**Kick-off: open-bin delivery robot for hotels**

Hotels want meals and parcels taken to guests' doors, and rubbish brought away, without staff meeting guests. We will build a driverless indoor delivery robot with an open bin, 50 a year.

**Load.** 30 kg, which may all end up at one end of the bin. A meal of up to 5 kg must ride level and apart from the rest. Staff load over a rim no higher than 900 mm. Seated guests must be able to take goods out at the front over an edge no higher than 700 mm.

**Size.** At most 600 mm wide and 900 mm long. It must turn on the spot in a 1.0 m corridor. Two people lift it into a van, so 60 kg at most.

**Route.** Carpet and tile, 1 m/s on the level. Ramps to 1:12, where it may go slower. Sills of 20 mm, bevelled 1:2, and lift gaps of 30 mm. It must stop short of stairs.

**Hands.** People will lean on the front access when it is open (150 N), lean on either end of the rim (250 N down), strike the emergency stop (250 N) and pull at any partition (100 N). None of this may break it or tip it over.

**Safety.** One blow on a stop button at the front removes drive power with no software in between, to ISO 13850. Staff must be able to move a dead robot by hand.

**Power.** Six hours between charges at an average draw of 70 W. It charges at our present dock, whose two contacts stand 191 and 213 mm above the floor on the robot's rear centre line. The dock's arm reaches up to 200 mm in under an overhang.

**Cost.** US$7,000 to build, and no more than US$5,000 of tooling for the whole product.

Processes and suppliers are open.

**Design reasoning**

## What corridor and guest ask

My mass budget is 45 kg. Summed with a steel bottom plate and four anti-tip rollers it comes nearer 52. I calculate with 51 kg (the last 0.7 adds under 1 N on the ramp), its centre 10 mm ahead of the wheel axis and 247 mm high (estimates, to be weighed). With 30 kg aboard that is 81 kg, or 795 N.

A 1:12 ramp takes 795 × 0.083 = 66 N, rolling 795 × 0.02 = 16 N, and starting at 0.3 m/s² another 24 N: 106 N together. The hard case is balance, with all the load at one end.

## A long bin on a round base

| Choice | Taken | Alternative | Why it loses |
|---|---|---|---|
| Steering | Two driven wheels on the middle axis | Steered front wheel, fixed rear axle | At 900 long, with the axle 150 from the tail, the front corner sweeps √(750² + 250²) = 790 mm: a 1.6 m circle |
| Ground contact | Swivel castors bolted to the frame, sprung drive wheels | No springs | Front castors on a 20 mm sill lift the axle 20 × 199/358 = 11 mm, and the tyres hang free |
| Motors | Hub motors | Geared motors inboard | Two 100 mm units leave 70 of the 270 mm between the rockers; the controller needs 97 |
| Front access | Drop-down flap | Open top only | The rim is at 800 mm, above the guest's 700 |
| Covers | Rolled sheet | Moulded shell | A mould this large breaks the tooling limit |

The base is 520 mm across and the bin 500 × 760 mm. Cutting the bin's corners by 65 × 35 brings its turning circle from 910 to 852 mm.

## Keeping the tyres pressed

Each hub motor sits at the tail of a rocker, 140 mm behind its pivot. A spring (5.5 N/mm, pressed 30 mm) gives 165 N at 78 mm from the pivot: 92 N at the tyre. The wheel's own weight brings that to about 125 N, wherever the bin's load lies. The tyre drops 12 mm and rises 20.

The pivot is 66 mm high, so forward thrust adds 66/140 = 0.47 N of tyre load per newton, and braking removes as much. At friction 0.6 the pair can push 150/(1 − 0.28) = 209 N forward, but brake with only 150/(1 + 0.28) = 117 N.

- **Ramp:** 106 N × 0.0825 m / 2 = 4.4 N m per wheel, against 5 rated.
- **Sill:** 209 N needs 8.6 N m, against 12 peak. With the load in front, the front castors carry about 407 N under thrust and need half of that, 204 N, on the bevel. Rolling drag of 16 N on top makes 220, slightly more than the tyres give, so the computer takes each sill on its map with a run-up at 0.3 m/s (3.6 J against 11 N × 0.04 m = 0.4 J); to be tested.
- **Speed:** 117 rpm on a 165 mm tyre gives 1.0 m/s.
- **Parking:** 66 N needs 2.7 N m per wheel; each spring brake holds 6.

A tie bar joins the rockers, so both tyres resist roll. Plastic bushes run on 16 mm stainless pins.

## A nose-heavy load

The front castors touch 159 mm ahead of the axis, while the bin reaches 380. With 30 kg centred 175 mm ahead, full braking (1.6 m/s²) tips with 53 N m. The weight holds 70 N m, but the sprung tyres cancel 31 of it. The robot nods.

Two anti-tip rollers therefore stand 85 mm further forward and 6 mm off the floor. They catch the nod at about 4°, and about their line 90 N m hold it, less some 22 for the tilt: still above 53. A second pair hangs from the rear shelf, as far behind the rear castors when it backs (45 mm when these trail after driving forward), for pushes at the front and for braking in reverse. The 8 mm bottom plate is steel: some 5 kg more than aluminium, carried 44 mm above the floor.

## A bin for trays, bags and leaning hands

A shelf at 680 mm carries the meal in the front half; a divider hung from a cross bar parts the space above it from the rear. Goods below come out over the flap's sill, at 595 mm; the meal must clear the shelf's front lip, at 698, and pass under the end rail, at 778. With the shelf 8 mm higher, the lip would miss the guest's 700 by 6.

- **Struck stop button:** it sits on the flap, 65 mm above the hinge and 134 below the catch. 250 N bends the panel with 10.9 N m. If only 100 mm of width works, less the 22 mm hole, 3 mm sheet sees 94 MPa against about 190. 2 mm would see 210.
- **Open flap:** 150 N at its edge pulls 288 N in the straps together; each is rated 1 kN. A tube behind the sill takes the hinge's inward thrust.
- **Flap pull:** without an outer grip, a hand would have to reach in over the 800 mm rim to push the flap open, which is high for a seated guest. A bow handle stands on its outside, close to the top edge: 180 mm above the hinge it opens the 20 N catch with 22 N, but at a height of 700 it would take 37.
- **Rim:** the end rail spans 314 mm between posts. 250 N gives 19.6 N m / 637 mm³ = 31 MPa, against some 65 beside the welds.

## Stopping without software

Two contacts of the stop button feed a safety relay. It drops two contactors in series, the brakes' supply and the controller's enable loop. The flap's switch lies in that loop, so an open flap means braked wheels. A sprung key switch frees the brakes from a standby pack while staff push; striking the stop button cuts this too. With that pack flat the brakes would stay shut, so a socket beside the key takes a spare 24 V pack, which comes with the robot and is kept charged.

Drop sensors in the neck see the floor about 1 m ahead of the castors. From 1 m/s a full robot stops in 0.5/1.64 = 0.30 m, plus 0.1 m of reaction. On a 1:12 descent at 1 m/s, with friction down to 0.5, it would need 0.5/0.63 = 0.8 m before reaction, so slopes are held to 0.5 m/s.

The 25.6 V, 20 Ah battery sits low between the wheels. Computer, scanner, converters and relays are bought. Power and data rise through rubber-edged deck openings, and each wheel's leads hang in a free S for the rocker's swing.

## Fifty a year, no moulds

| Pieces | Material | Process, and what it asks |
|---|---|---|
| Bottom plate | Mild steel S235 | Laser, jig-drilled; zinc plated |
| Other frame plates, roller arms | 6061-T6, 8 and 12 mm | Laser, tapped; flat outlines |
| Pillars | 6061-T6 hexagon bar | Turned; their studs locate the plates |
| Rockers, pivot blocks | 6061-T6 | Milled; bores reamed H7 |
| Skirt, ring | 5052-H32, 1.5 mm | Laser, rolled; 5.5 mm holes for M4 take the rolls' scatter |
| Neck, tray, brackets | 5052-H32, 2–3 mm | Laser, folded; inside radius one thickness |
| Bin | 5052-H32 sheet, 6063-T6 tube | Folded, sawn, TIG welded, powder coated |
| Service panel, sensor bezel, side skids | PA12 | Printed in nylon powder; no mould |
| Window, diffusers | Acrylic | Laser; the window bent hot |

## Building upward, servicing from the side

Controller and rockers go on the bottom plate. The castor plates drop over the spacers' studs, then come pillars, battery tray, springs and deck. Screws through the deck set the tyre load. Wheels enter from below. Neck, covers and the welded bin follow, then the flap and its plug.

For service, half the skirt comes off on a plugged lead, and the battery lifts out forward.

## Check against the brief

| Target | Verdict |
|---|---|
| 30 kg at either end | Missed for a short, heavy load close against an end. Met forward on the level, with the load centred no more than 175 mm from the middle and no more than 5 kg of it on the shelf: about 460 N at rest on two castors rated 75 kg each. Beyond 175 + 15/0.294 = 226 mm the rollers lose to full braking, so blocks must keep heavy goods out of the bin's ends. Their depth has to be worked out from the shortest 30 kg that the hotels send, and the front one must leave the flap's way free. Hard braking in reverse tips with (209 + 16) N × 0.4 m = 90 N m. The weight holds 80, but the sprung tyres cancel 209/0.6 × 0.159 = 55 of it and leave 25, so the controller backs it at no more than 0.3 m/s: that is 3.6 J, and tipping it over on the level takes 795 N × 0.0124 m = 9.9 J, less 3 from the springs. Down a 1:12 ramp, where the slope adds 1.5 J to the 3.6, the castors alone would leave 4.3 − 3 = 1.3 J; the rear rollers raise that to 17 − 3 = 14 J. Both to be tested |
| 5 kg meal apart | Met: 50 N in mid-span gives 50 × 497/4 = 6.2 N m, and the shelf's 18 × 1.5 mm front lip alone (81 mm³) would see 77 MPa against about 190 |
| Rim 900, front edge 700 mm | Rim met: 800. Front edge met for goods below the shelf: 595, and 646 over the stop button's guard. Met for a meal up to 80 mm high: the shelf's lip is at 698. Missed for a taller one: it doesn't fit under the end rail and must come out over the rim. The buyer has to name the tallest meal; goods below lose what the shelf drops for it, and have 83 mm between sill and shelf, but 678 − 646 = 32 over the guard unless they are tilted |
| 600 × 900 mm, 1.0 m corridor | Met: 524 over screw heads, 801 with the button, 852 circle; contact strips 20 mm thick make it 540 wide and the circle 876 |
| 60 kg | About 52 estimated; to be weighed |
| 1 m/s, 1:12 ramp | Met by calculation on hard floor; carpet to be tested |
| Sills and gaps | Forward: to be tested. The 24 mm rollers can drop into a 30 mm gap if it nods there, so larger rollers or a speed limit at gaps must be worked out. Backward up a sill with 30 kg in the middle: missed; it needs about 175 N and has 117. The computer turns it round first |
| Stairs | To be tested |
| Hands | Flap and rim: met for strength. Divider: not shown; 100 N at its lower edge, 102 mm below two M4 screws, bends it there with 10.2 N m, so the 2 mm sheet and the rivet nuts' hold have to be worked out. The light catch that backs the flap under a blow: to be tested. Balance: to be tested, above all under a blow on the stop button, where a steady 250 N is missed when it is empty |
| Stop without software | Met by wiring; ISO 13850 still to be assessed |
| Moved when dead | Met while the standby pack or the spare one has charge, the key is held and the stop button is out. The spare pack's socket feeds in ahead of the stop button's contact, so that a blow still cuts the release |
| Six hours | 512 Wh / 70 W = 7.3 h; to be tested |
| Dock | Met: strips at 191 and 213 mm, 142 in from the bin's end |
| Cost | Not costed: the build has to be priced against US$7,000, and jigs and other tooling against US$5,000, before release; sheet, sawn tube and printed nylon serve it |

Weak spots:
- Empty, it nods on to its rollers under about 80 N on the open flap's edge, or 200 N on the front rim.
- A steady push of 60 to 75 N at the stop button lifts the front castors when it is empty, until it rests on the rear rollers, under the service panel's foot. About their line the weight holds 127 N m, less some 16 for the tilt: 111/0.66 = 168 N at the button. A steady 250 N would tip it over, so before release the energy of such a blow has to be set against what tipping takes, and the rear rollers moved back or the base made heavier if that falls short; the blow is then to be tested. After driving forward, the rear castors trail to within 45 mm of these rollers, which then meet the floor only at about 8°: by then the axle has risen some 27 mm, the tyres hang free and their brakes don't hold. The computer's map bars it from backing off a square 20 mm drop.
- About 80 N sideways at the rim lifts it off its castors on one side when it is empty. Nylon skids under the bottom plate's rim, 0.25 m out and 25 mm up to clear sills, catch it at about 8°. There the weight holds 109 N m and the sprung tyres cancel 17, which leaves 92/0.8 = 115 N; to be tested, on sills too.
- Square 20 mm steps are beyond the 75 mm castors.
- The sides have no bumper: contact strips on the bin must open the enable loop. Their leads' way to the flap switch's cores has to be worked out, and how the robot gets clear while a strip is pressed.

Not yet in the model that follows, and holding up release:
- end blocks;
- contact strips;
- a shelf height for meals over 80 mm;
- the spare pack, with its plug and charger.

design.py (build123d, millimetres) builds the pieces and their assembly, and ends with product, the parts list, where each made piece names the folder of its shop programs. Its other words: bodies: what moves as one, the first standing still; joins: how the copies of a body hold; joints: a tree, each at 0 in the pose drawn; stops: copies that meet at the end of a range; rolls: how it runs on the floor; springs: their two ends; cables: drawn only; order: each copy with the way it comes from, and how far; show: about six seconds of the product at work; along: threaded on before the wire is fixed; slings: cloth or cord fast to two bodies; carries: the load of its use; yearly: how many are made in a year; spec: the ratings, loads, sizes and flows of such a product; drives: what moves each axis; tools: tool points with their payload; tolerances: datums, sizes and fits that matter, by piece. Part 1 of 4:

FILE: design.py
"""Hotel delivery robot: a round differential-drive base that carries an open, divided bin on a black neck.

The front, with the stop button, faces -y; the robot's left is +x. Angles round the base count from the front toward +x.
"""
from math import cos, pi, radians, sin, tan

from build123d import *


# ---------------------------------------------------------------- stock and threads
SKIN = 1.5  # skirt, ring, and the bin's sides, caps and shelf
PLATE = 8  # frame plates
PITCH = {3: 0.5, 4: 0.7, 5: 0.8, 6: 1, 8: 1.25}
CLEAR = {3: 3.4, 4: 4.5, 5: 5.5, 6: 6.6}
EDGE_BREAK, OPEN_RIM = 0.3, 100  # cut edges that a hand meets are broken: a sheet's outline, and openings longer round than this
# These sheets are too large for the tumbler. The router breaks the edges of the flat ones, and the bin's rims.

# ---------------------------------------------------------------- skirt
SKIRT_R, SKIRT_Z0, SKIRT_Z1 = 260, 33, 252
SKIRT_SEAM = -20  # the second seam lies opposite
SEAM_GAP = 0.15  # degrees taken off each panel's end
COVER_HOLE = 5.5  # M4, with room for the rolls' scatter
SKIRT_LOW_SCREWS = (-15, 0, 15, 30, 90, 150)
SKIRT_HIGH_SCREWS = (-18, 42, 90, 138)
SONAR_ANGLE, SONAR_Z, SONAR_D = 27, 207, 10
OVAL_W, OVAL_H, OVAL_Z = 18, 32, 220  # range sensor
CLIFF_Z, CLIFF_REACH, CLIFF_EYE_Y = 87, 34, -233  # the sensor behind the skirt's screw
CLIFF_STUD_Z, CLIFF_EAR = 71, 2  # a flush stud keeps its beam upright, down between the front castors
JUNCTION_ANGLE, JUNCTION_ARC, JUNCTION_DEEP, JUNCTION_H = 50, 7, 12, 16  # where each half's sensors are plugged in
SKIRT_CLIPS, SKIRT_CLIP_DEEP = (85, 120), 6  # the right half has them mirrored
SERVICE_ANGLE, SERVICE_Z0, SERVICE_Z1 = 13, 138, 226  # opening at the back

# ---------------------------------------------------------------- light seam, ring and top
LIGHT_ANGLES = (17, 58, 122, 163, 197, 238, 302, 343)
LIGHT_ARC, LIGHT_R0, LIGHT_R1, LIGHT_H = 20, 240, 256, 10
LIGHT_RING_R, LIGHT_RING_T, LIGHT_RING_H, LED_T, LED_H = 238, 2, 16, 1.5, 8  # it carries the LED tape and dams the gutter behind the skirt's lip
DRAINS, DRAIN_R = (75, 105), 5  # notches in the deck's rim, by each wheel
RING_R, RING_Z0, RING_Z1 = 250, 258, 380
RING_SEAM = 49
RING_FRONT_SCREWS = (-45, -27, -9, 9, 27, 45)
RING_SIDE_SCREWS = (-22, 0, 22)  # from the panel's middle
RING_REAR_SCREWS = (-45, -15, 15, 45)
SLOT_ANGLE, SLOT_Z0, SLOT_Z1 = 36, 288, 342
WINDOW_T, WINDOW_ANGLE, WINDOW_LAP, TAPE_T = 2, 39, 10, 0.5
WINDOW_R, WINDOW_H = RING_R - SKIN - TAPE_T, SLOT_Z1 - SLOT_Z0 + 2 * WINDOW_LAP
VENT_W, VENT_H, VENT_Z, VENT_STEP, VENTS = 5, 56, 312, 4, 15
COVER_T, COVER_R, COVER_GAP = 3, 248, 10  # its thickness and the gap under it
COVER_SCREWS = [(x, y) for x in (-100, 100) for y in (-200, 200)]  # the front two flank the handle
HANDLE_AT, HANDLE_SPAN, HANDLE_REACH, HANDLE_RISE, HANDLE_D = (-37, -213), 68, 45, 15, 8
POWER_BUTTON_AT = (-80, -162)
RELEASE_AT = (0, 200)  # the brake release's key switch, behind the neck
KEY_BEZEL, KEY_RIM, KEY_LOCK, KEY_BARREL, KEY_DEEP, KEY_BLOCK = 30, 9, 19, 16, 45, (10, 40)
KEY_LUG, KEY_NOTCH, KEY_TURN = (3, 12.7), (3.2, 12.95), 90  # width, and reach from the middle; the notch is that of IEC 60947-5-1
SPARE_AT = (45, 200)  # the spare pack's socket, beside the key
BUTTON_D, BUTTON_TRAVEL, PANEL_PLAY = 16, 2.5, 0.2

# ---------------------------------------------------------------- frame
BOTTOM_Z, CASTOR_H, DECK_Z = 40, 100, 239  # undersides of the plates
TOP_Z = RING_Z1 - COVER_T - COVER_GAP - PLATE
FLOOR_TOP, SHELF_TOP, DECK_TOP, PLATE_TOP = (z + PLATE for z in (BOTTOM_Z, CASTOR_H, DECK_Z, TOP_Z))
RIM_THREAD = 11  # depth of the M4 holes in the plates' rims
POST_FLATS, POST_FACE, POST_M, POST_THREAD, EDGE = 17, 16, 8, 16, 0.5  # hexagon pillars that screw into one another
POST_STUD, POST_PILOT, PILOT_HOLE = 20, 4, 8.2  # the upper stud's plain root pilots the plate that it carries
POST_FOOT, RELIEF_D, RELIEF_W = 10, 6.2, 2.5  # the lower stud
POST_TIP, POST_BEVEL = 1, 2  # chamfers of the studs and of the hexagon's corners
SPACER_L, PILLAR_L, UPPER_POST_L = CASTOR_H - FLOOR_TOP, DECK_Z - SHELF_TOP, TOP_Z - DECK_TOP
FRONT_PILLARS = [(s * x, y) for s in (1, -1) for x, y in ((138, -178), (198, -108))]  # the battery passes between them
REAR_PILLARS = [(-198, 108), (0, 112), (198, 108)]
REAR_STAYS = [(-136, 192), (136, 192)]  # spacers beside the rear castors, with a nut in place of a pillar
PILLARS, SPACERS = FRONT_PILLARS + REAR_PILLARS, FRONT_PILLARS + REAR_PILLARS + REAR_STAYS
SQUARE = 250  # upper posts and the bin's screws
SQUARE_POINTS = [(x * SQUARE / 2, y * SQUARE / 2) for x in (-1, 1) for y in (-1, 1)]
SEGMENT_R, SEGMENT_Y = 245, 95  # front castor plate and rear shelf
DECK_SLOT_X, DECK_SLOT = 112, (40, 160)  # cable ways
DECK_PORTS, DECK_PORT_D = [(-120, 172), (120, 172)], 40  # over the safety relay and the power board
TRIM_WALL, TRIM_LIP, TRIM_T = 1.5, 3, 1  # rubber edging of the cable ways
TOP_OPENING, OPENING_R, TOP_SLOT_R, TOP_SLOT = 200, 30, 200, (150, 50)  # they lighten the top plate
NECK_W, NECK_T, NECK_FOOT = 290, 3, 30
NECK_SCREWS = [(x, y) for x in (-162, 162) for y in (-120, -40, 40, 120)]
STOP_SOCKET_X, STOP_SOCKET_Z, STOP_SOCKET_D, STOP_SOCKET_FRONT, STOP_SOCKET_BACK = 60, 494, 12, 9.5, 10  # M12 x 1, 8 pins
DROP_X, DROP_Z, DROP_WINDOW_D = 105, 470, 22  # four drop sensors look out of the neck
DROP_TILT, DROP_TURN = 25, 20  # their beams meet the floor 1215 ahead and astern, 275 to each side
DROP_SENSOR, DROP_SET_BACK, DROP_HOLES = (30, 24, 14), 12, (20, 0)
DROP_W, DROP_T, DROP_FOOT, DROP_ARM, DROP_CORNER = 32, 2, 28, 40, 7.5  # their brackets
DROP_STUDS = [(x, -25) for x in (-8, 8)]  # from the window's middle
CLINCH = {4: (5.4, 7.9, 2), 6: (8.7, 11, 4)}  # self-clinching nuts: hole, body, height
WASHER = {4: (9, 4.3, 0.8), 6: (12, 6.4, 1.6)}  # ISO 7089: outside, bore, thickness

# ---------------------------------------------------------------- drive
TRACK, WHEEL_D, TYRE_W = 392, 165, 48  # 6.5 inch hub motor
HUB_R, HUB_W, GAP_R = 66, 56, 56
AXLE_D, AXLE_FLATS, AXLE_OUT = 16, 14, 35
BEARING_BORE, BEARING_D, BEARING_W = 17, 35, 10  # 6003-2RS
BEARING_AT = (-28, 14)  # along the axle
WHEEL_SLOT, AXLE_NOTCH = (65, 170), (60, 54)  # a wheel comes out downward through these
# The frame stands on its four castors. Each drive wheel trails on a rocker, whose spring presses the tyre down with 125 N wherever the load lies.
ROCKER_X, PIVOT_Y, PIVOT_Z = 150, -140, 66
ROCKER_W, ROCKER_H, ROCKER_LOW, ROCKER_NOSE = 30, 45, 13, 15  # its bar reaches this far under and ahead of the pivot
BOSS_END, STEP_END, STEP_Z = 18, 100, 16  # from the pivot: the underside rises to the pivot's height behind the boss, and the top is let down for the spring
AXLE_Y, AXLE_Z = -PIVOT_Y, WHEEL_D / 2 - PIVOT_Z  # from the pivot
DROOP, BUMP = 5, 8.3  # degrees: the tyre falls 12 while the castors stand on a 20 mm sill, and rises 20 on it
TIE_Y, TIE_W, TIE_T, TIE_HOLES = -99, 36, 10, (15, 24)  # a bar ties both rockers, so that the tyres hold the robot against rolling
TIE_SCREWS = [(s * ROCKER_X + i * TIE_HOLES[0] / 2, TIE_Y + j * TIE_HOLES[1] / 2) for s in (1, -1) for i in (-1, 1) for j in (-1, 1)]
SPRING_Y, SPRING_D, SPRING_WIRE, SPRING_COILS, SPRING_FREE, SPRING_L = -62, 27.5, 3, 10, 110, 80  # 5.5 N/mm and 165 N as fitted
SPRINGS, SPRING_Z = [(s * ROCKER_X, SPRING_Y) for s in (1, -1)], PIVOT_Z + STEP_Z
SEAT_D, SEAT_T, SPIGOT_D, SPIGOT_L, STEM_D, STEM_L, SEAT_HUB = 28, 4, 21, 6, 14, 58, 46  # the spring's upper seat; its stem ends the rise
SEAT_BORE, SEAT_DEEP, PRELOAD_SCREW_L = 8.1, 24, 80  # a screw through the deck sets the tyre's load, on scales
BUFFER_D, BUFFER_TIP, BUFFER_H, BUFFER_STUD, BUFFER_PLATE = 20, 16.8, 10, 15, 1.5  # one under each rocker, and one on it that also centres the spring
BUFFERS = [(s * ROCKER_X, -56) for s in (1, -1)]  # the lower two
BUSH_D, BUSH_L, BUSH_FLANGE, BUSH_T, BUSH_TIGHT = 18, 12, 24, 1, 0.04  # sold oversize for a seat of 18 H7
PIN_D, PIN_PLAY, PIN_TIGHT, PIN_SEAT, PIN_THREAD, PIN_CHAMFER = 16, 0.05, 0.04, 27, 14, 1
COLLAR_D, COLLAR_T, END_PLAY, END_WASHER = 22, 2, 0.5, (25, 6.4, 1.5)
PIN_END = COLLAR_T + ROCKER_W + 2 * BUSH_T + END_PLAY
BLOCK_W, BLOCK_L, BLOCK_H, BLOCK_THREAD = 30, 40, 36, 15  # the pivot block, ahead of the wheel
BLOCK_X = ROCKER_X + ROCKER_W / 2 + BUSH_T + COLLAR_T + BLOCK_W / 2
BLOCKS = [(s * BLOCK_X, PIVOT_Y) for s in (1, -1)]
BLOCK_HOLES, DOWEL_HOLES = (18, 28), (0, 28)
DOWEL_D, DOWEL_L, DOWEL_TIGHT, DOWEL_PLAY, DOWEL_DEEP = 6, 16, 0.02, 0.1, 10  # pressed in the plate, sliding in the block
SADDLE_W, GROOVE_W, CLAMP_GAP, CAP_L, CAP_T, CAP_THREAD = 50, 16.2, 0.5, 46, 12, 12
CAP_SCREWS = [(0, y) for y in (-14, 14)]  # one on each side of the axle; more would crush the hollow axle and bend the bar above its groove
GROOVE_Z = AXLE_Z + AXLE_FLATS / 2  # above the pivot; the groove opens downward
SADDLE_Z = GROOVE_Z - AXLE_FLATS + CLAMP_GAP
ROCKER_TAIL = AXLE_Y + SADDLE_W / 2
CASTOR_X, CASTOR_Y = 61, 179  # as far fore and aft as the skirt allows
WELL_D, WELL_BRIDGE, WELL_R = 128, 45, 8  # each pair swivels in one opening of the bottom plate, 6 clear of the treads
CASTORS = [(i * CASTOR_X, j * CASTOR_Y) for j in (-1, 1) for i in (-1, 1)]
CASTOR_D, CASTOR_W, TRAIL, CASTOR_TOP, CASTOR_PITCH, CASTOR_HOLE = 75, 25, 20, 60, 48, 6.4  # apparatus castor
CASTOR_T, CASTOR_RACE, CASTOR_RACE_H, CASTOR_HUB, CASTOR_AXLE = 2.5, 44, 9, 28, 8
CASTOR_SCREWS = [(x + i * CASTOR_PITCH / 2, y + j * CASTOR_PITCH / 2) for x, y in CASTORS for i in (-1, 1) for j in (-1, 1)]
# Two raised anti-tip rollers ahead of the front castors catch the nod of a front-heavy load as it brakes or comes down off a sill.
# Two more behind the rear castors catch a push at the stop button and braking in reverse.
ROLLER_Y, ROLLER_RISE = -244, 6  # their treads stand this far off the floor, and meet it before the tyres run out of droop; the rear pair does so only while the rear castors trail forward, as in backing
ROLLER_M, ROLLER_D, ROLLER_W, ROLLER_TREAD, ROLLER_WASHER = 8, 24, 15, 14, 19  # yoke track roller NATR 8, ISO 7063
ROLLER_RACE, ROLLER_WASHER_T, ROLLER_Z = 15, 2, ROLLER_RISE + ROLLER_D / 2
ARM_X, ARM_T, ARM_BOSS, ARM_SLANT, ARM_R = 15, 12, 16, 40, 6  # the front arms hang from the castor plate, on both sides of the cliff sensor's beam, and the rear ones from the rear shelf
ARM_HEAD_Y, ARM_HEAD, ARM_SPAN, ARM_THREAD = -204, (40, 22), 24, 14  # behind that sensor, which comes off with the skirt
ARM_NECK, ARM_CRANK_Z = (-240, -226), (64, 54)  # front and back edge, between the bottom plate's rim and the castors' sweep
ARM_HOLES = [ARM_HEAD_Y + j * ARM_SPAN / 2 for j in (-1, 1)]
ARM_SCREWS, ARM_DOWELS = ([(s * ARM_X, y) for s in (1, -1) for y in ys] for ys in (ARM_HOLES, [ARM_HEAD_Y]))
REAR_ARM_SCREWS, REAR_ARM_DOWELS = ([(-x, -y) for x, y in points] for points in (ARM_SCREWS, ARM_DOWELS))
SKID, SKID_X, SKID_HOLES, SKID_SEAT, SKID_BEVEL = (22, 60, 15), 244, (0, 40), 5, 3  # skids beside the wheels catch a sideways tip
SKIDS = [(s * SKID_X, 0) for s in (1, -1)]

# ---------------------------------------------------------------- electrics
BATTERY, BATTERY_Y, PAD_T = (140, 210, 100), -20, 5  # it lifts out forward by its handle, with the left skirt half off
BATTERY_SOCKET_X, BATTERY_SOCKET_Z, BATTERY_HANDLE = 46, 190, (70, 16, 20)
TRAY_T, TRAY_PLAY, TRAY_H, TRAY_TAB, TRAY_EAR, TRAY_EAR_W = 3, 3, 20, 50, 56, 26
TRAY_HOLES, TRAY_LUG = (229, 184), 26  # the tray bridges the front castor plate and two lugs of the rear shelf
BATTERY_Z = SHELF_TOP + TRAY_T + PAD_T
STRAP_Y, STRAP_W = 45, 25
FUSE_AT, FUSE, FUSE_HOLES = (108, -168), (24, 44, 30), (0, 56)  # beside the battery's plug
CLIP_W, CLIP_T, CLIP_LEGS, CLIP_EYE, CLIP_END = 10, 1.2, 2.6, 8, 5  # nylon P-clips for M4; the eye counts from the cable's skin
DECK_CLIP_D, CLIP_X, CLIP_Y, LOOP_CLIP_X, NECK_CLIP_D, NECK_CLIP_Z = 10, 106, 95, 136, 5, 420
DECK_CLIPS = [*((i * CLIP_X, j * CLIP_Y) for i in (-1, 1) for j in (-1, 1)), (LOOP_CLIP_X, -CLIP_Y)]  # along both sides of the battery
CONTROLLER_AT, CONTROLLER, CONTROLLER_HOLES = (0, -5), (97, 150, 31), (72, 140)  # on the bottom plate, which takes its heat
CONTROLLER_WINDOW = (70, 110)  # its flange shuts this opening
DIN_X, DIN_Y, DIN_Z, DIN_L, DIN_SCREW_SPAN = -120, 101, 165, 125, 100  # upright, so that its terminals face the rear
DIN_W, DIN_BASE, DIN_H = 35, 27, 7.5  # EN 60715 rail
DIN_BRACKET_T, DIN_BRACKET_H, DIN_BRACKET_FOOT, DIN_FOOT_SCREW_Y = 3, 78, 27, 18
CONTACTOR, CONTACTOR_X = (45, 58, 57), (DIN_X + 34, DIN_X - 34)
RELAY = (22.5, 82, 80)  # between the contactors
BOARD_T, BOARD_R, BOARD_HOLE, BOARD_MARGIN, STANDOFF_H = 1.6, 3, 3.2, 5, 10
POWER_BOARD_AT, POWER_BOARD = (97, 148), (110, 76)
XT60_PITCH = 7.2
POWER_PLUGS = {"battery": (-40, 0), "drives": (-26, 0), "12 V": (12, 27), "5 V": (23, 27), "24 V": (34, 27), "dock": (17, -27), "socket": (35, -27),
               "charge": (-6, -27), "controller": (-28, -29), "signal": (50, -14)}
INTERFACE_AT, INTERFACE = (-195, 0), (60, 130)
INTERFACE_PLUGS = {"supply": (-8, 39), "lights": (-24, 26), "stop": (8, 39), "charge": (6, 59), "battery": (24, 43), "host": (24, 24), "drives": (24, 8),
                   "neck": (24, -9), "left": (24, -26), "right": (24, -44)}
COMPUTER_AT, COMPUTER, COMPUTER_HOLES = (0, -25), (130, 115, 52), (144, 80)
ROUTER_AT, ROUTER, ROUTER_HOLES = (197, 0), (62, 90, 26), (0, 102)
CONVERTER_Y, CONVERTER_X, CONVERTER, CONVERTER_HOLES = 172, (65, 0, -65), (40, 58, 22), (0, 70)
STANDBY_AT, STANDBY, STANDBY_HOLES = (-22, 72), (100, 46, 22), (112, 0)  # it frees the brakes when all else is dead
TERMINALS_AT, TERMINALS, TERMINAL_HOLES, WAYS, WAY_PITCH = (62, 112), (96, 22, 12), (88, 0), 10, 8  # it parts the bin's lead
EAR_T, PLUG = 2, 9  # mounting flanges and keyed plugs of the bought boxes
CONTROLLER_PLUGS = {name: (s * CONTROLLER[0] / 2, y, 16) for name, (s, y) in
                    {"left motor": (1, -56), "left encoder": (1, -42), "logic": (1, 36), "minus": (1, 50),
                     "right motor": (-1, -56), "right encoder": (-1, -42), "safety": (-1, 8), "bus": (-1, 22), "release": (-1, 36), "plus": (-1, 50)}.items()}
FUSE_PLUGS = {"in": (0, 12, FUSE[2]), "out": (0, -12, FUSE[2])}
STANDBY_PLUGS = {"in": (-33, 10, STANDBY[2]), "out": (35, 10, STANDBY[2])}
COMPUTER_PLUGS = {"supply": (45, COMPUTER[1] / 2, 38), "network": (COMPUTER[0] / 2, 15, 28), "bus": (-COMPUTER[0] / 2, 25, 31), "camera": (38, -COMPUTER[1] / 2, 30), "button": (-45, -COMPUTER[1] / 2, 30)}
ROUTER_PLUGS = {"supply": (-12, 35, ROUTER[2]), "computer": (-ROUTER[0] / 2, 10, 15), "scanner": (-12, -35, ROUTER[2]), "aerial": (13, -35, ROUTER[2])}
CONVERTER_PLUGS = {"in": (0, 22, CONVERTER[2]), **{f"out {k}": (10 * k - 20, -22, CONVERTER[2]) for k in (1, 2, 3)}}
SCANNER_Y, SCANNER_W, SCANNER_H, SCANNER_HOLES = -182, 56, 51, (43, 43)
CAMERA_Y, CAMERA, CAMERA_HOLES = -225, (90, 25, 25), (45, 0)
BRACKET_W, BRACKET_L, BRACKET_FOOT, BRACKET_T, BRACKET_HOLES = 110, 62, 20, 2, (132, 42)
BRACKET_H = SLOT_Z0 - DECK_TOP
ANTENNA_ANGLE, ANTENNA_Z = 27, 296
PANEL_Y, PANEL_T, PANEL_W, PANEL_FOOT, PANEL_FOOT_T, PANEL_SCREWS = 233, 3, 126, 40, 5, [(-52, 225), (52, 225)]
STRIP, STRIP_Z, STRIP_STUDS = (100, 12, 2), (213, 191), 70  # dock contacts
CONTROL_Z, CONTROL_X, SWITCH_D = 159, 37, 22
CHARGE_D, CHARGE_FRONT, CHARGE_BACK = 16, 11.5, 12  # GX16 charge socket

# ---------------------------------------------------------------- bin
BIN_W, BIN_L, BIN_H, BIN_Z = 500, 760, 280, 520
CORNER_X, CORNER_Y = 65, 35
RIM_W = 15
BIN_FLOOR_T, NOSE_T = 3, 2
NECK_H = BIN_Z - PLATE_TOP
TUBE, TUBE_WALL = 20, 1.5
RAIL_Y, BIN_POST_X = 333, 157
RAIL_L, RAIL_Z = BIN_W - 2 * (SKIN + NOSE_T), BIN_H - SKIN - TUBE / 2
BIN_POST_L = RAIL_Z - TUBE / 2 - BIN_FLOOR_T
CAP_Y = RAIL_Y - TUBE / 2  # inner edge of the nose caps
DIVIDER_W, DIVIDER_H, DIVIDER_T, DIVIDER_LIP, DIVIDER_SCREWS = 390, 112, 2, 15, (-120, 120)
SHELF_Z, SHELF_Y0, SHELF_Y1, SHELF_FLANGE = 160, -315, 20, 18
FLAP_W, FLAP_GAP = 330, 1.5
FLAP_T = 3  # it bears a blow on the stop button
HINGE_Z, HINGE_L, HINGE_W, HINGE_T, KNUCKLE_D, KNUCKLE_L, HINGE_PIN = 73, 320, 32, 1, 4.5, 20, 2.5
HINGE_Y = -BIN_L / 2 + NOSE_T + HINGE_T - KNUCKLE_D / 2
HINGE_GAP = KNUCKLE_D / 2 + 0.5  # from the pin to the flap's and the sill's edge
HINGE_STUDS, HINGE_STUD_Z, HINGE_HOLE = (-120, -60, 0, 60, 120), 9.1, 3.8  # the piano hinge's own holes
SILL_RAIL_L, SILL_RAIL_Z = 360, 43  # it takes the open flap's thrust
FLAP_H = BIN_H - SKIN - FLAP_GAP - HINGE_Z  # above the hinge's pin
FLAP_BACK = -BIN_L / 2 + NOSE_T
FLAP_FACE = FLAP_BACK - FLAP_T
FLAP_OPEN = 90
PULL_Z, PULL_SPAN, PULL_RISE, PULL_D = HINGE_Z + 180, 64, 28, 8  # the bow handle on its outside
STOP_Z, STOP_HOLE, STOP_D, STOP_DISC, STOP_DISC_T, STOP_TRAVEL = 138, 22.3, 22, 60, 1, 5  # panel hole to IEC 60947-5-1
STOP_HEAD, STOP_HEAD_H, STOP_RISE, STOP_COLLAR, STOP_COLLAR_H = 40, 19, 39, 29.5, 11
STOP_THREAD, STOP_NUT, STOP_NUT_H, STOP_NUT_Z, STOP_DEEP, STOP_BLOCK = 13, 29, 6, -2, 47, (10, 38)
GUARD_H, GUARD_DEEP, GUARD_W, GUARD_FOOT, GUARD_STUDS = 58, 52, 50, 16, (30, 80)
CHECK_L, CHECK_W, CHECK_T = 260, 15, 1.2  # check straps, taut when the flap lies level
CHECK_POST_Z, CHECK_FLAP_Z = 248, 231  # their eyelets
RIVET_NUT_HOLE, RIVET_NUT_HEAD = 6, 0.8  # blind rivet nut M4
CATCH_L, CATCH_W, CATCH_H, CATCH_BLOCK, CATCH_EAR, CATCH_PROUD, CATCH_POLE = 32, 13, 13, 15, 3, 0.8, 9  # magnetic catch
CATCH_STUDS, CATCH_SLOT, STRIKE, STRIKE_HOLES, STRIKE_HOLE = 24, (6, 3.5), (30, 1.2, 12), 21, 3.4
CATCH_MIDDLE = (CATCH_W + CATCH_PROUD) / 2  # its slots, behind the poles
CATCH_Y = FLAP_BACK + STRIKE[1] + CATCH_MIDDLE
REED, REED_EAR, REED_HOLES, REED_X, REED_GAP = (29, 19, 6.5), 3, 16, 80, 2.5  # the flap's switch, and its magnet under the front cap
REED_Z, MAGNET_Y = BIN_H - SKIN - FLAP_GAP - 2 - REED[1] / 2, FLAP_BACK + REED[2] + REED_GAP + REED[1] / 4
FLAP_CLIP_AT, FLAP_CLIP = (45, 220), (12, 12, 6)  # it holds the switch's lead
GLAND_AT, GLAND_D, GLAND_H = (100, -335), 12, 22  # M12 x 1.5

LOW, HIGH, BEHIND = (Align.CENTER, Align.CENTER, Align.MIN), (Align.CENTER, Align.CENTER, Align.MAX), (Align.CENTER, Align.MIN, Align.CENTER)


# ================================================================ helpers
def polar(radius, angle):
    return radius * sin(radians(angle)), -radius * cos(radians(angle))


def on_round(radius, angle, z):
    """A place on a cylinder round the base, with its z pointing outward and its y up."""
    return Plane((*polar(radius, angle), z), (*polar(1, angle + 90), 0), (*polar(1, angle), 0)).location


def facing_back(x, y, z):
    return Plane((x, y, z), (-1, 0, 0), (0, 1, 0)).location


def pattern(span, centre=(0, 0)):
    """The corners of a rectangle of holes; two holes where one side is 0."""
    return sorted({(centre[0] + i * span[0] / 2, centre[1] + j * span[1] / 2) for i in (-1, 1) for j in (-1, 1)})


def board_holes(size, centre=(0, 0)):
    return pattern([side - 2 * BOARD_MARGIN for side in size], centre)


def wall_section(r0, r1, z0, z1, angle):
    """An upright rectangle at that angle, to be revolved into a curved wall."""
    with BuildSketch(Plane((0, 0, 0), (*polar(1, angle), 0), (*polar(1, angle - 90), 0))) as section:
        with Locations((r0, z0)):
            Rectangle(r1 - r0, z1 - z0, align=Align.MIN)
    return section.sketch


def folded(plane, corners, t):
    """The section of a bent sheet with an inside radius of one thickness. The metal lies left of the line through the corners."""
    face = [Vector(c) for c in corners]
    ways = [(b - a).normalized() for a, b in zip(face, face[1:])]
    normals = [Vector(-w.Y, w.X) for w in (ways[0], *ways, ways[-1])]
    back = [p + (a + b) * t / (1 + a.dot(b)) for p, a, b in zip(face, normals, normals[1:])]
    with BuildSketch(plane) as section:
        Polygon(*face, *reversed(back), align=None)
        for p, q, before, after in zip(face[1:], back[1:], ways, ways[1:]):
            outer, inner = (p, q) if before.cross(after).Z > 0 else (q, p)
            fillet(section.vertices().sort_by_distance(outer)[0], 2 * t)
            fillet(section.vertices().sort_by_distance(inner)[0], t)
    return section.sketch


def folded_strip(plane, corners, t, width, edge):
    """That section, this wide about the plane, with its cut edges broken by edge."""
    with BuildPart() as strip:
        extrude(folded(plane, corners, t), amount=width / 2, both=True)
        if edge:
            tips = [face for face in strip.faces().filter_by(GeomType.PLANE) if abs(face.area - t * width) < 0.01]
            chamfer({e for face in (*strip.faces().filter_by(plane), *tips) for e in face.edges() if abs(e.length - t) > 0.01}, edge)
    return strip.part


def hat(width, height, foot):
    """The inner corners of a hat section that stands on its feet."""
    return [(-width / 2 - foot, 0), (-width / 2, 0), (-width / 2, height), (width / 2, height), (width / 2, 0), (width / 2 + foot, 0)]


def rims(*faces):
    """The edges round these faces of a sheet, and round their larger openings."""
    return [edge for face in faces for wire in face.wires() if wire.length > OPEN_RIM for edge in wire.edges()]


def both_sides(sheet):
    return sheet.faces().sort_by(SortBy.AREA)[-2:]


def drill_depth(d, thread):
    return round(thread + 3 * PITCH[d])


def tapped(d, thread):
    """A blind tapped hole, down from z = 0: thread, core and the drill's point."""
    core, depth = (d - PITCH[d]) / 2, drill_depth(d, thread)
    with BuildPart() as hole:
        with BuildSketch(Plane.XZ):
            Polygon((0, 0), (0, -depth - core * tan(radians(31))), (core, -depth), (core, -thread), (d / 2, -thread), (d / 2, 0), align=None)
        revolve(axis=Axis.Z)
    return hole.part


def turned(*corners):
    """A round part, from the corners (radius, z) of its half section."""
    with BuildPart() as part:
        with BuildSketch(Plane.XZ):
            Polygon(*corners, align=None)
        revolve(axis=Axis.Z)
    return part.part


def pilot_hole():
    """Up through a plate from z = 0, with a lead-in for a pillar's stud."""
    r = PILOT_HOLE / 2
    return turned((0, 0), (r + EDGE, 0), (r, EDGE), (r, PLATE), (0, PLATE))


def bin_outline():
    """The left half of the bin in plan, from the front to the back."""
    x, y = BIN_W / 2, BIN_L / 2
    return [(x - CORNER_X, -y), (x, CORNER_Y - y), (x, y - CORNER_Y), (x - CORNER_X, y)]


def both_halves(angles):
    return [a + turn for turn in (0, 180) for a in angles]


RING_SCREWS = [*RING_FRONT_SCREWS, *(90 + a for a in RING_SIDE_SCREWS), *(180 + a for a in RING_REAR_SCREWS), *(270 + a for a in RING_SIDE_SCREWS)]
CONVERTER_SCREWS = [p for x in CONVERTER_X for p in pattern(CONVERTER_HOLES, (x, CONVERTER_Y))]
DECK_SCREWS = [*pattern(COMPUTER_HOLES, COMPUTER_AT), *pattern(ROUTER_HOLES, ROUTER_AT), *CONVERTER_SCREWS, *pattern(STANDBY_HOLES, STANDBY_AT),
               *pattern(TERMINAL_HOLES, TERMINALS_AT), *pattern(BRACKET_HOLES, (0, SCANNER_Y))]
CLIP_SCREWS = [(x + DECK_CLIP_D / 2 + CLIP_EYE, y) for x, y in DECK_CLIPS]
NECK_CLIP_X = STOP_SOCKET_X + NECK_CLIP_D / 2 + CLIP_EYE  # its stud
DIN_SCREWS = pattern((DIN_SCREW_SPAN, 0), (DIN_X, DIN_Y + DIN_FOOT_SCREW_Y))
TRAY_SCREWS = pattern(TRAY_HOLES, (0, BATTERY_Y))
BLOCK_SCREWS, DOWELS = ([p for block in BLOCKS for p in pattern(span, block)] for span in (BLOCK_HOLES, DOWEL_HOLES))
SKID_SCREWS = [p for skid in SKIDS for p in pattern(SKID_HOLES, skid)]
TIE_SEATS, SPRING_SEAT = pattern(TIE_HOLES, (0, TIE_Y - PIVOT_Y)), (0, SPRING_Y - PIVOT_Y)  # on a rocker
# on the neck's inside: z points inward, and the beam's way lies toward -y
DROP_PLACES = [Rot(0, 0, end) * facing_back(s * DROP_X, NECK_T - NECK_W / 2, DROP_Z) * Rot(0, 0, -s * DROP_TURN) for end in (0, 180) for s in (-1, 1)]
# the middle of a drop sensor's base, on its bracket's arm; it looks along -y
DROP_SEAT = Pos(0, -DROP_CORNER, 0) * Rot(90 - DROP_TILT, 0, 0) * Rot(0, 180, 0) * Pos(0, DROP_SET_BACK + DROP_SENSOR[1] / 2, 0)

# tapped through holes of each plate, by thread
BOTTOM_TAPS = {POST_M: SPACERS, 6: BUFFERS, 4: pattern(CONTROLLER_HOLES, CONTROLLER_AT) + SKID_SCREWS}
FRONT_TAPS = {6: CASTOR_SCREWS[:8] + TRAY_SCREWS[::2], 4: pattern(FUSE_HOLES, FUSE_AT)}
TIE_TAPS = {6: TIE_SCREWS}
REAR_TAPS = {6: CASTOR_SCREWS[8:] + TRAY_SCREWS[1::2], 4: DIN_SCREWS + PANEL_SCREWS, 3: board_holes(POWER_BOARD, POWER_BOARD_AT)}
DECK_TAPS = {POST_M: SQUARE_POINTS + SPRINGS, 4: DECK_SCREWS + CLIP_SCREWS, 3: board_holes(INTERFACE, INTERFACE_AT)}
TOP_TAPS = {6: NECK_SCREWS, 4: COVER_SCREWS}


def plate_holes(taps, clear=()):
    """Tapped holes at their major diameter, and clearance holes for M6."""
    with BuildSketch() as holes:
        for d, places in taps.items():
            with Locations(*places):
                Circle(d / 2)
        if clear:
            with Locations(*clear):
                Circle(CLEAR[6] / 2)
    return holes.sketch


# ================================================================ frame
def castor_well():
    """The opening round the rear pair of castors."""
    with BuildSketch() as well:
        with Locations(*CASTORS[2:]):
            Circle(WELL_D / 2)
        with Locations((0, CASTOR_Y - WELL_BRIDGE)):
            Rectangle(2 * CASTOR_X, WELL_BRIDGE + WELL_D / 2, align=(Align.CENTER, Align.MIN))
        fillet(well.vertices().sort_by_distance((0, CASTOR_Y - WELL_BRIDGE))[:2], WELL_R)
    return well.sketch


def make_bottom_plate():
    with BuildPart() as plate:
        with BuildSketch():
            Circle(SKIRT_R - SKIN)
            with PolarLocations(0, 2):
                add(castor_well(), mode=Mode.SUBTRACT)
            with Locations(*DOWELS):
                Circle((DOWEL_D - DOWEL_TIGHT) / 2, mode=Mode.SUBTRACT)
            with GridLocations(TRACK + 1, 0, 2, 1):
                RectangleRounded(*WHEEL_SLOT, PLATE, mode=Mode.SUBTRACT)
            with GridLocations(2 * ROCKER_X, 0, 2, 1):
                RectangleRounded(*AXLE_NOTCH, PLATE / 2, mode=Mode.SUBTRACT)
            with Locations(CONTROLLER_AT):
                RectangleRounded(*CONTROLLER_WINDOW, PLATE, mode=Mode.SUBTRACT)
        extrude(amount=PLATE)
        extrude(plate_holes(BOTTOM_TAPS, BLOCK_SCREWS), amount=PLATE, mode=Mode.SUBTRACT)
        with Locations(*[on_round(SKIRT_R - SKIN, a, PLATE / 2) for a in both_halves(SKIRT_LOW_SCREWS)]):
            add(tapped(4, RIM_THREAD), mode=Mode.SUBTRACT)
        chamfer(rims(*both_sides(plate)), EDGE_BREAK)
    return plate.part


def segment(side, taps, spacers, lugs=(), clear=(), dowels=()):
    """A plate that carries a pair of castors; lugs reach out of its straight edge."""
    with BuildPart() as plate:
        with BuildSketch() as outline:
            Circle(SEGMENT_R)
            with Locations((0, side * (SEGMENT_Y + SEGMENT_R))):
                Rectangle(2 * SEGMENT_R, 2 * SEGMENT_R, mode=Mode.INTERSECT)
            fillet([outline.vertices().sort_by(Axis.X)[k] for k in (0, -1)], 12)
            for x, y in lugs:
                with Locations((x, side * SEGMENT_Y)):
                    SlotCenterToCenter(2 * (SEGMENT_Y - abs(y)), TRAY_LUG, rotation=90)
        extrude(amount=PLATE)
        extrude(plate_holes(taps, clear), amount=PLATE, mode=Mode.SUBTRACT)
        for place in dowels:
            with Locations(place):
                Hole((DOWEL_D - DOWEL_TIGHT) / 2)
        with Locations(*spacers):
            add(pilot_hole(), mode=Mode.SUBTRACT)
    return plate.part


def make_front_castor_plate():
    return segment(-1, FRONT_TAPS, FRONT_PILLARS, clear=ARM_SCREWS, dowels=ARM_DOWELS)


def make_rear_shelf():
    return segment(1, REAR_TAPS, REAR_PILLARS + REAR_STAYS, TRAY_SCREWS[1::2], REAR_ARM_SCREWS, REAR_ARM_DOWELS)


def make_deck():
    with BuildPart() as deck:
        with BuildSketch():
            Circle(SKIRT_R - SKIN)
            with GridLocations(2 * DECK_SLOT_X, 0, 2, 1):
                SlotOverall(DECK_SLOT[1], DECK_SLOT[0], rotation=90, mode=Mode.SUBTRACT)
            with Locations(*DECK_PORTS):
                Circle(DECK_PORT_D / 2, mode=Mode.SUBTRACT)
            with Locations(*[polar(SKIRT_R - SKIN, a) for a in both_halves(DRAINS)]):
                Circle(DRAIN_R, mode=Mode.SUBTRACT)
        extrude(amount=PLATE)
        extrude(plate_holes(DECK_TAPS), amount=PLATE, mode=Mode.SUBTRACT)
        with Locations(*PILLARS):
            add(pilot_hole(), mode=Mode.SUBTRACT)
        with Locations(*[on_round(SKIRT_R - SKIN, a, PLATE / 2) for a in both_halves(SKIRT_HIGH_SCREWS)]):
            add(tapped(4, RIM_THREAD), mode=Mode.SUBTRACT)
    return deck.part


def make_top_plate():
    with BuildPart() as plate:
        with BuildSketch():
            Circle(RING_R - SKIN)
            RectangleRounded(TOP_OPENING, TOP_OPENING, OPENING_R, mode=Mode.SUBTRACT)
            with PolarLocations(TOP_SLOT_R, 4):
                SlotOverall(*TOP_SLOT, rotation=90, mode=Mode.SUBTRACT)
            with Locations(POWER_BUTTON_AT):
                Circle(BUTTON_D / 2 + 4, mode=Mode.SUBTRACT)
        extrude(amount=PLATE)
        extrude(plate_holes(TOP_TAPS), amount=PLATE, mode=Mode.SUBTRACT)
        with Locations(*SQUARE_POINTS):
            add(pilot_hole(), mode=Mode.SUBTRACT)
        with Locations(*[on_round(RING_R - SKIN, a, PLATE / 2) for a in RING_SCREWS]):
            add(tapped(4, RIM_THREAD), mode=Mode.SUBTRACT)
    return plate.part


def pillar(length, footed):
    """Hexagon bar with a stud on top. Below, it has a stud that screws into a plate, or is tapped for the stud of the pillar under it."""
    r, tip, face, bevel = POST_M / 2, POST_TIP, POST_FACE / 2, POST_BEVEL
    with BuildPart() as post:
        with BuildSketch():
            RegularPolygon(POST_FLATS / 2, 6, major_radius=False)
        extrude(amount=length)
        add(turned((0, 0), (face, 0), (face + bevel, bevel), (face + bevel, length - bevel), (face, length), (0, length)), mode=Mode.INTERSECT)
        with Locations((0, 0, length)):
            add(turned((0, 0), (r, 0), (r, POST_STUD - tip), (r - tip, POST_STUD), (0, POST_STUD)))
        with Locations(Rot(180, 0, 0)):
            if footed:
                add(turned((0, 0), (RELIEF_D / 2, 0), (RELIEF_D / 2, RELIEF_W), (r, RELIEF_W), (r, POST_FOOT - tip), (r - tip, POST_FOOT), (0, POST_FOOT)))
            else:
                add(tapped(POST_M, POST_THREAD), mode=Mode.SUBTRACT)
    return post.part


def make_spacer():
    return pillar(SPACER_L, True)


def make_pillar():
    return pillar(PILLAR_L, False)


def make_upper_post():
    return pillar(UPPER_POST_L, True)


def make_neck(edge=EDGE_BREAK):
    """One folded blank: a hat across the robot, with a front and a rear wall."""
    half, flat = NECK_W / 2, NECK_W / 2 - 2 * NECK_T
    with BuildPart() as neck:
        extrude(folded(Plane.XZ, hat(NECK_W - 2 * NECK_T, NECK_H - NECK_T, NECK_FOOT + NECK_T), NECK_T), amount=flat, both=True)
        extrude(folded(Plane.YZ, [(half, 0), (half, NECK_H), (-half, NECK_H), (-half, 0)], NECK_T), amount=flat, both=True)
        if edge:  # the walls' upright edges, from the top cover to the upper bends
            with BuildSketch(Plane.XY.offset(COVER_GAP + COVER_T)):
                with Locations(*(p for face in (half, half - NECK_T) for span in ((2 * face, 2 * flat), (2 * flat, 2 * face)) for p in pattern(span))):
                    RegularPolygon(edge, 4)
            extrude(amount=BIN_Z - RING_Z1 - 2 * NECK_T, mode=Mode.SUBTRACT)
        with BuildSketch(Plane.XY.offset(NECK_H)):
            RectangleRounded(TOP_OPENING, TOP_OPENING, OPENING_R)
        extrude(amount=-NECK_T, mode=Mode.SUBTRACT)
        with Locations(*SQUARE_POINTS):
            Hole(CLINCH[6][0] / 2)
        with Locations(*NECK_SCREWS):
            Hole(CLEAR[6] / 2 + 0.7)
        with Locations(Location((STOP_SOCKET_X, -half, STOP_SOCKET_Z - PLATE_TOP), (90, 0, 0))):
            Hole((STOP_SOCKET_D + PANEL_PLAY) / 2, NECK_T)
        with Locations(Location((NECK_CLIP_X, -half, NECK_CLIP_Z - PLATE_TOP), (90, 0, 0))):
            Hole(2, NECK_T)
        with Locations(*[Pos(0, 0, -PLATE_TOP) * place for place in DROP_PLACES]):
            Hole(DROP_WINDOW_D / 2, NECK_T)
            with Locations(*DROP_STUDS):
                Hole(2, NECK_T)
    return neck.part


def make_drop_bracket():
    """Its foot lies on z = 0, below the window; its arm points along the beam."""
    tip = (DROP_ARM * sin(radians(DROP_TILT)) - DROP_CORNER, DROP_ARM * cos(radians(DROP_TILT)))
    with BuildPart() as bracket:
        extrude(folded(Plane.YZ, [(-DROP_CORNER - DROP_FOOT, 0), (-DROP_CORNER, 0), tip], DROP_T), amount=DROP_W / 2, both=True)
        with Locations(*DROP_STUDS):
            Hole(CLEAR[4] / 2, DROP_T)
        with Locations(*[DROP_SEAT * Pos(p) for p in pattern(DROP_HOLES)]):
            Hole(CLEAR[3] / 2, DROP_T)
    return bracket.part


def make_drop_sensor():
    with BuildPart() as sensor:
        Box(*DROP_SENSOR, align=LOW)
        fillet(sensor.edges().filter_by(Axis.Y), 2)
        with Locations(*pattern(DROP_HOLES)):
            Cylinder(1.5, 8, align=LOW, mode=Mode.SUBTRACT)
        with Locations(*[Location((x, -DROP_SENSOR[1] / 2, DROP_SENSOR[2] / 2), (90, 0, 0)) for x in (-4, 4)]):  # sender and receiver
            Hole(3, 0.6)
    return sensor.part


# ================================================================ drive and suspension
def make_rocker():
    """Its origin lies on the pivot. The tie bar is screwed under it, the spring stands on its step, and the motor's axle is clamped in the groove at its tail."""
    across, length = 2 * ROCKER_W, ROCKER_NOSE + ROCKER_TAIL
    with BuildPart() as rocker:
        with Locations((0, -ROCKER_NOSE, -ROCKER_LOW)):
            Box(ROCKER_W, length, ROCKER_H, align=(Align.CENTER, Align.MIN, Align.MIN))
        with Locations((0, BOSS_END, 0)):
            Box(across, length, ROCKER_H, align=(Align.CENTER, Align.MIN, Align.MAX), mode=Mode.SUBTRACT)
        with Locations((0, STEP_END, STEP_Z)):
            Box(across, length, ROCKER_H, align=(Align.CENTER, Align.MAX, Align.MIN), mode=Mode.SUBTRACT)
        for width, z in ((SADDLE_W, SADDLE_Z), (GROOVE_W, GROOVE_Z)):  # seat of the cap, and the groove for the axle's flat
            with Locations((0, AXLE_Y, z)):
                Box(across, width, ROCKER_H, align=HIGH, mode=Mode.SUBTRACT)
        with Locations(Rot(0, 90, 0)):
            Hole(BUSH_D / 2)
        chamfer(rocker.edges().filter_by(GeomType.CIRCLE), EDGE)
        with Locations(*[Location((x, AXLE_Y + y, SADDLE_Z), (180, 0, 0)) for x, y in CAP_SCREWS]):
            add(tapped(6, CAP_THREAD), mode=Mode.SUBTRACT)
        extrude(plate_holes({6: [SPRING_SEAT]}, TIE_SEATS), amount=STEP_Z, mode=Mode.SUBTRACT)
    return rocker.part


def make_tie_bar():
    """In the robot's plan."""
    with BuildPart() as bar:
        with BuildSketch():
            with Locations((0, TIE_Y)):
                RectangleRounded(2 * ROCKER_X + ROCKER_W, TIE_W, 3)
        extrude(amount=TIE_T)
        extrude(plate_holes(TIE_TAPS), amount=TIE_T, mode=Mode.SUBTRACT)
    return bar.part


def make_wheel_spring():
    return sleeve(SPRING_D, SPRING_D - 2 * SPRING_WIRE, SPRING_L)


def make_spring_seat():
    """The spring bears on z = 0, round the spigot; the preload screw's tip bears on the floor of the hub's bore."""
    stem, spigot, bore, floor = STEM_D / 2, SPIGOT_D / 2, SEAT_BORE / 2, SEAT_HUB - SEAT_DEEP
    return turned((0, -STEM_L), (stem - EDGE, -STEM_L), (stem, EDGE - STEM_L), (stem, -SPIGOT_L), (spigot - EDGE, -SPIGOT_L), (spigot, EDGE - SPIGOT_L), (spigot, 0),
                  (SEAT_D / 2, 0), (SEAT_D / 2, SEAT_T), (stem, SEAT_T), (stem, SEAT_HUB - EDGE), (stem - EDGE, SEAT_HUB),
                  (bore + EDGE, SEAT_HUB), (bore, SEAT_HUB - EDGE), (bore, floor), (0, floor))


def make_pivot_block():
    """It stands on z = 0, on two dowels."""
    with BuildPart() as block:
        Box(BLOCK_W, BLOCK_L, BLOCK_H, align=LOW)
        with Locations(Location((0, 0, PIVOT_Z - FLOOR_TOP), (0, 90, 0))):
            Hole(PIN_D / 2)
        chamfer(block.edges().filter_by(GeomType.CIRCLE), EDGE)
        with Locations(*[Location(p, (180, 0, 0)) for p in pattern(BLOCK_HOLES)]):
            add(tapped(6, BLOCK_THREAD), mode=Mode.SUBTRACT)
        r = (DOWEL_D + DOWEL_PLAY) / 2
        with Locations(*pattern(DOWEL_HOLES)):
            add(turned((0, 0), (r + EDGE, 0), (r, EDGE), (r, DOWEL_DEEP), (0, DOWEL_DEEP + r * tan(radians(31)))), mode=Mode.SUBTRACT)
    return block.part


def make_pivot_pin():
    """Pressed into its block up to the collar, at z = 0; the rocker's bushes run on the rest."""
    with BuildPart() as pin:
        Cylinder((PIN_D + PIN_TIGHT) / 2, PIN_SEAT, align=HIGH)
        Cylinder(COLLAR_D / 2, COLLAR_T, align=LOW)
        Cylinder((PIN_D - PIN_PLAY) / 2, PIN_END, align=LOW)
        for end in (0, -1):
            chamfer(pin.faces().sort_by(Axis.Z)[end].edges(), PIN_CHAMFER)
        with Locations((0, 0, PIN_END)):
            add(tapped(6, PIN_THREAD), mode=Mode.SUBTRACT)
    return pin.part


def make_axle_cap():
    with BuildPart() as cap:
        with BuildSketch():
            RectangleRounded(ROCKER_W, CAP_L, 4)
        extrude(amount=CAP_T)
        with Locations(*CAP_SCREWS):
            Hole(CLEAR[6] / 2)
    return cap.part


def sleeve(outside, bore, length):
    with BuildPart() as part:
        Cylinder(outside / 2, length, align=LOW)
        Hole(bore / 2)
    return part.part


def make_pivot_bush():
    with BuildPart() as bush:
        Cylinder((BUSH_D + BUSH_TIGHT) / 2, BUSH_L - BUSH_T, align=HIGH)
        chamfer(bush.edges().sort_by(Axis.Z)[0], EDGE)
        Cylinder(BUSH_FLANGE / 2, BUSH_T, align=LOW)
        Hole(PIN_D / 2)
        chamfer(bush.faces().sort_by(Axis.Z)[-1].inner_wires()[0].edges(), EDGE)
    return bush.part

# The buffer's steel plate seats on z = 0, with its stud toward +z.
def make_buffer_stud():
    with BuildPart() as stud:
        Cylinder(3, BUFFER_STUD, align=LOW)
        chamfer(stud.edges().group_by(Axis.Z)[-1], 0.6)
        Cylinder(BUFFER_D / 2 - 1, BUFFER_PLATE, align=HIGH)
    return stud.part


def make_rocker_buffer():
    with BuildPart() as buffer:
        Cone(BUFFER_TIP / 2, BUFFER_D / 2, BUFFER_H, align=HIGH)
        fillet(buffer.edges().group_by(Axis.Z)[0], 1.2)
        Cylinder(BUFFER_D / 2 - 1, BUFFER_PLATE, align=HIGH, mode=Mode.SUBTRACT)
    return buffer.part


def ring(r0, r1, z0, z1):
    return turned((r0, z0), (r1, z0), (r1, z1), (r0, z1))


# The hub motor's parts lie about z, with the tread's middle at z = 0 and the axle toward -z.
def make_hub_motor_axle():
    shoulder = ROCKER_X + ROCKER_W / 2 - TRACK / 2
    end, inner, outer, seat = shoulder - AXLE_OUT, BEARING_AT[0] + BEARING_W, BEARING_AT[1], BEARING_BORE / 2
    with BuildPart() as axle:
        add(turned((0, end), (AXLE_D / 2 - EDGE, end), (AXLE_D / 2, end + EDGE), (AXLE_D / 2, shoulder), (seat, shoulder), (seat, inner), (11, inner), (11, outer),
                   (seat, outer), (seat, outer + BEARING_W), (0, outer + BEARING_W)))
        with Locations((0, 0, shoulder)):
            with GridLocations(AXLE_FLATS + AXLE_D, 0, 2, 1):
                Box(AXLE_D, AXLE_D, AXLE_OUT, align=HIGH, mode=Mode.SUBTRACT)
        with Locations((0, 0, end + 4)):  # the leads' way, behind their seal
            Cylinder(5, -end - 8, align=LOW, mode=Mode.SUBTRACT)
    return axle.part


def make_hub_motor_stator():
    with BuildPart() as stator:
        add(turned((11, 4), (38, 4), (38, -10), (GAP_R - 0.6, -10), (GAP_R - 0.6, 16), (38, 16), (38, 8), (11, 8)))
        with PolarLocations(GAP_R - 5, 27):  # slots between the wound teeth
            Box(12, 3, HUB_W, mode=Mode.SUBTRACT)
    return stator.part


def make_hub_motor_brake():
    return ring(11, 35, -13, 4)


def make_hub_motor_encoder():
    return turned((11, 8), (14, 8), (14, 10), (33, 10), (33, 12), (11, 12))


def make_hub_motor_rotor():
    """The shell with its ring of magnets, the outer bearing's seat and the encoder's track."""
    side, seat, z = HUB_W / 2, BEARING_D / 2, BEARING_AT[1]
    return turned((0, side), (0, side - 3), (14, side - 3), (14, z + BEARING_W), (seat, z + BEARING_W), (seat, z - 1), (28, z - 1), (28, z + 2), (22, z + 2), (22, side - 4),
                  (GAP_R + 4, side - 4), (GAP_R + 4, 16), (GAP_R, 16), (GAP_R, -10), (GAP_R + 4, -10), (GAP_R + 4, -TYRE_W / 2), (HUB_R, -TYRE_W / 2), (HUB_R, TYRE_W / 2), (HUB_R - 4, side))


def make_hub_motor_cover():
    """It carries the inner bearing and the brake's disc."""
    side, seat = HUB_W / 2, BEARING_D / 2
    return turned((seat, -side), (HUB_R - 4, -side), (HUB_R, -TYRE_W / 2), (22, -TYRE_W / 2), (22, -16), (35, -16), (35, -13.3), (15, -13.3), (15, BEARING_W - side), (seat, BEARING_W - side))


def make_bearing_inner_ring():
    return ring(BEARING_BORE / 2, 11.4, 0, BEARING_W)


def make_bearing_outer_ring():
    return turned((11.45, 0.3), (15, 0.3), (15, 0), (BEARING_D / 2, 0), (BEARING_D / 2, BEARING_W), (15, BEARING_W), (15, BEARING_W - 0.3), (11.45, BEARING_W - 0.3))


def make_tyre():
    with BuildPart() as tyre:
        with BuildSketch(Plane.XZ) as section:
            with Locations((HUB_R, 0)):
                Rectangle(WHEEL_D / 2 - HUB_R, TYRE_W, align=(Align.MIN, Align.CENTER))
            fillet(section.vertices().group_by(Axis.X)[-1], 9)
            with Locations((WHEEL_D / 2, -7), (WHEEL_D / 2, 7)):
                Rectangle(4, 2.5, mode=Mode.SUBTRACT)
        revolve(axis=Axis.Z)
    return tyre.part


# The castor hangs under z = 0 and trails toward +y.
def make_castor_top():
    crown = 2 * CASTOR_T + CASTOR_RACE_H
    with BuildPart() as top:
        Box(CASTOR_TOP, CASTOR_TOP, CASTOR_T, align=HIGH)
        fillet(top.edges().filter_by(Axis.Z), 6)
        with GridLocations(CASTOR_PITCH, CASTOR_PITCH, 2, 2):
            Hole(CASTOR_HOLE / 2)
        with Locations((0, 0, -CASTOR_T)):  # upper race and king pin
            Cone(0.46 * CASTOR_RACE, 0.36 * CASTOR_RACE, CASTOR_RACE_H / 2 - 0.05, align=HIGH)
            Cylinder(5, crown, align=HIGH)
        with Locations((0, 0, -crown - 0.1)):
            Cylinder(8, CASTOR_T, align=HIGH)
    return top.part


def make_castor_fork():
    top, axle, width = -CASTOR_T - CASTOR_RACE_H, CASTOR_D / 2 - CASTOR_H, CASTOR_HUB / 2 + CASTOR_T
    with BuildPart() as fork:
        extrude(folded(Plane.XZ, [(width, -CASTOR_H), (width, top), (-width, top), (-width, -CASTOR_H)], CASTOR_T), amount=CASTOR_D, both=True)
        with BuildSketch(Plane.YZ):
            Polygon((-CASTOR_RACE / 2, top), (-CASTOR_RACE / 2, top - 10), (TRAIL - 7, axle - 10), (TRAIL + 10, axle - 10), (TRAIL + 10, axle), (CASTOR_RACE / 2, top), align=None)
        extrude(amount=CASTOR_D, both=True, mode=Mode.INTERSECT)
        with Locations((0, 0, top)):  # lower race
            Cone(CASTOR_RACE / 2, 0.46 * CASTOR_RACE, CASTOR_RACE_H / 2, align=LOW)
            Cylinder(5.05, 3 * CASTOR_RACE_H, mode=Mode.SUBTRACT)
        with Locations(Location((0, TRAIL, axle), (0, 90, 0))):
            Cylinder(CASTOR_AXLE / 2, 2 * width)
        for side in (-1, 1):  # the axle bolt's head and nut
            with BuildSketch(Plane((side * width, TRAIL, axle), (0, 1, 0), (side, 0, 0))):
                RegularPolygon(6.5, 6, major_radius=False)
            extrude(amount=4)
    return fork.part


def make_castor_wheel():
    with BuildPart() as wheel:
        Cylinder(CASTOR_D / 2, CASTOR_W)
        fillet(wheel.edges().filter_by(GeomType.CIRCLE), 4)
        with Locations((0, 0, -CASTOR_W / 2), (0, 0, CASTOR_W / 2)):
            Cylinder(CASTOR_D / 3, 6, mode=Mode.SUBTRACT)
        Cylinder(9, CASTOR_HUB - 0.4)
        Hole(CASTOR_AXLE / 2 + 0.05)
    return wheel.part


def make_roller_arm():
    """In the robot's side view, drawn at the front: a head under the castor plate, a crank, a neck, and a foot that slants forward to the roller."""
    (front, back), (front_z, back_z), rise = ARM_NECK, ARM_CRANK_Z, tan(radians(ARM_SLANT))
    nose, tail, low = ARM_HEAD_Y - ARM_HEAD[0] / 2, ARM_HEAD_Y + ARM_HEAD[0] / 2, CASTOR_H - ARM_HEAD[1]
    axle, across = Vector(ROLLER_Y, ROLLER_Z), Vector(0, ARM_BOSS / 2).rotate(Axis.Z, ARM_SLANT)
    upper, lower = axle + across, axle - across
    front_edge = [(front, upper.Y + (front - upper.X) * rise), (front, front_z), (nose, front_z + (nose - front) * rise)]
    back_edge = [(tail, low), (back + (low - back_z) / rise, low), (back, back_z), (back, lower.Y + (back - lower.X) * rise)]
    with BuildPart() as arm:
        with BuildSketch(Plane.YZ) as outline:
            with BuildLine():
                Polyline(upper, *front_edge, (nose, CASTOR_H), (tail, CASTOR_H), *back_edge, lower)
                TangentArc(lower, upper, tangent=(-1, -rise))
            make_face()
            fillet([outline.vertices().sort_by_distance(corner)[0] for corner in front_edge + back_edge], ARM_R)
            with Locations(axle):
                Circle(ROLLER_M / 2, mode=Mode.SUBTRACT)
        extrude(amount=ARM_T / 2, both=True)
        with Locations(*[(0, y, CASTOR_H) for y in ARM_HOLES]):
            add(tapped(6, ARM_THREAD), mode=Mode.SUBTRACT)
        r = (DOWEL_D + DOWEL_PLAY) / 2
        with Locations((0, ARM_HEAD_Y, CASTOR_H)):
            add(turned((0, 0), (r + EDGE, 0), (r, -EDGE), (r, -DOWEL_DEEP), (0, -DOWEL_DEEP - r * tan(radians(31)))), mode=Mode.SUBTRACT)
    return arm.part
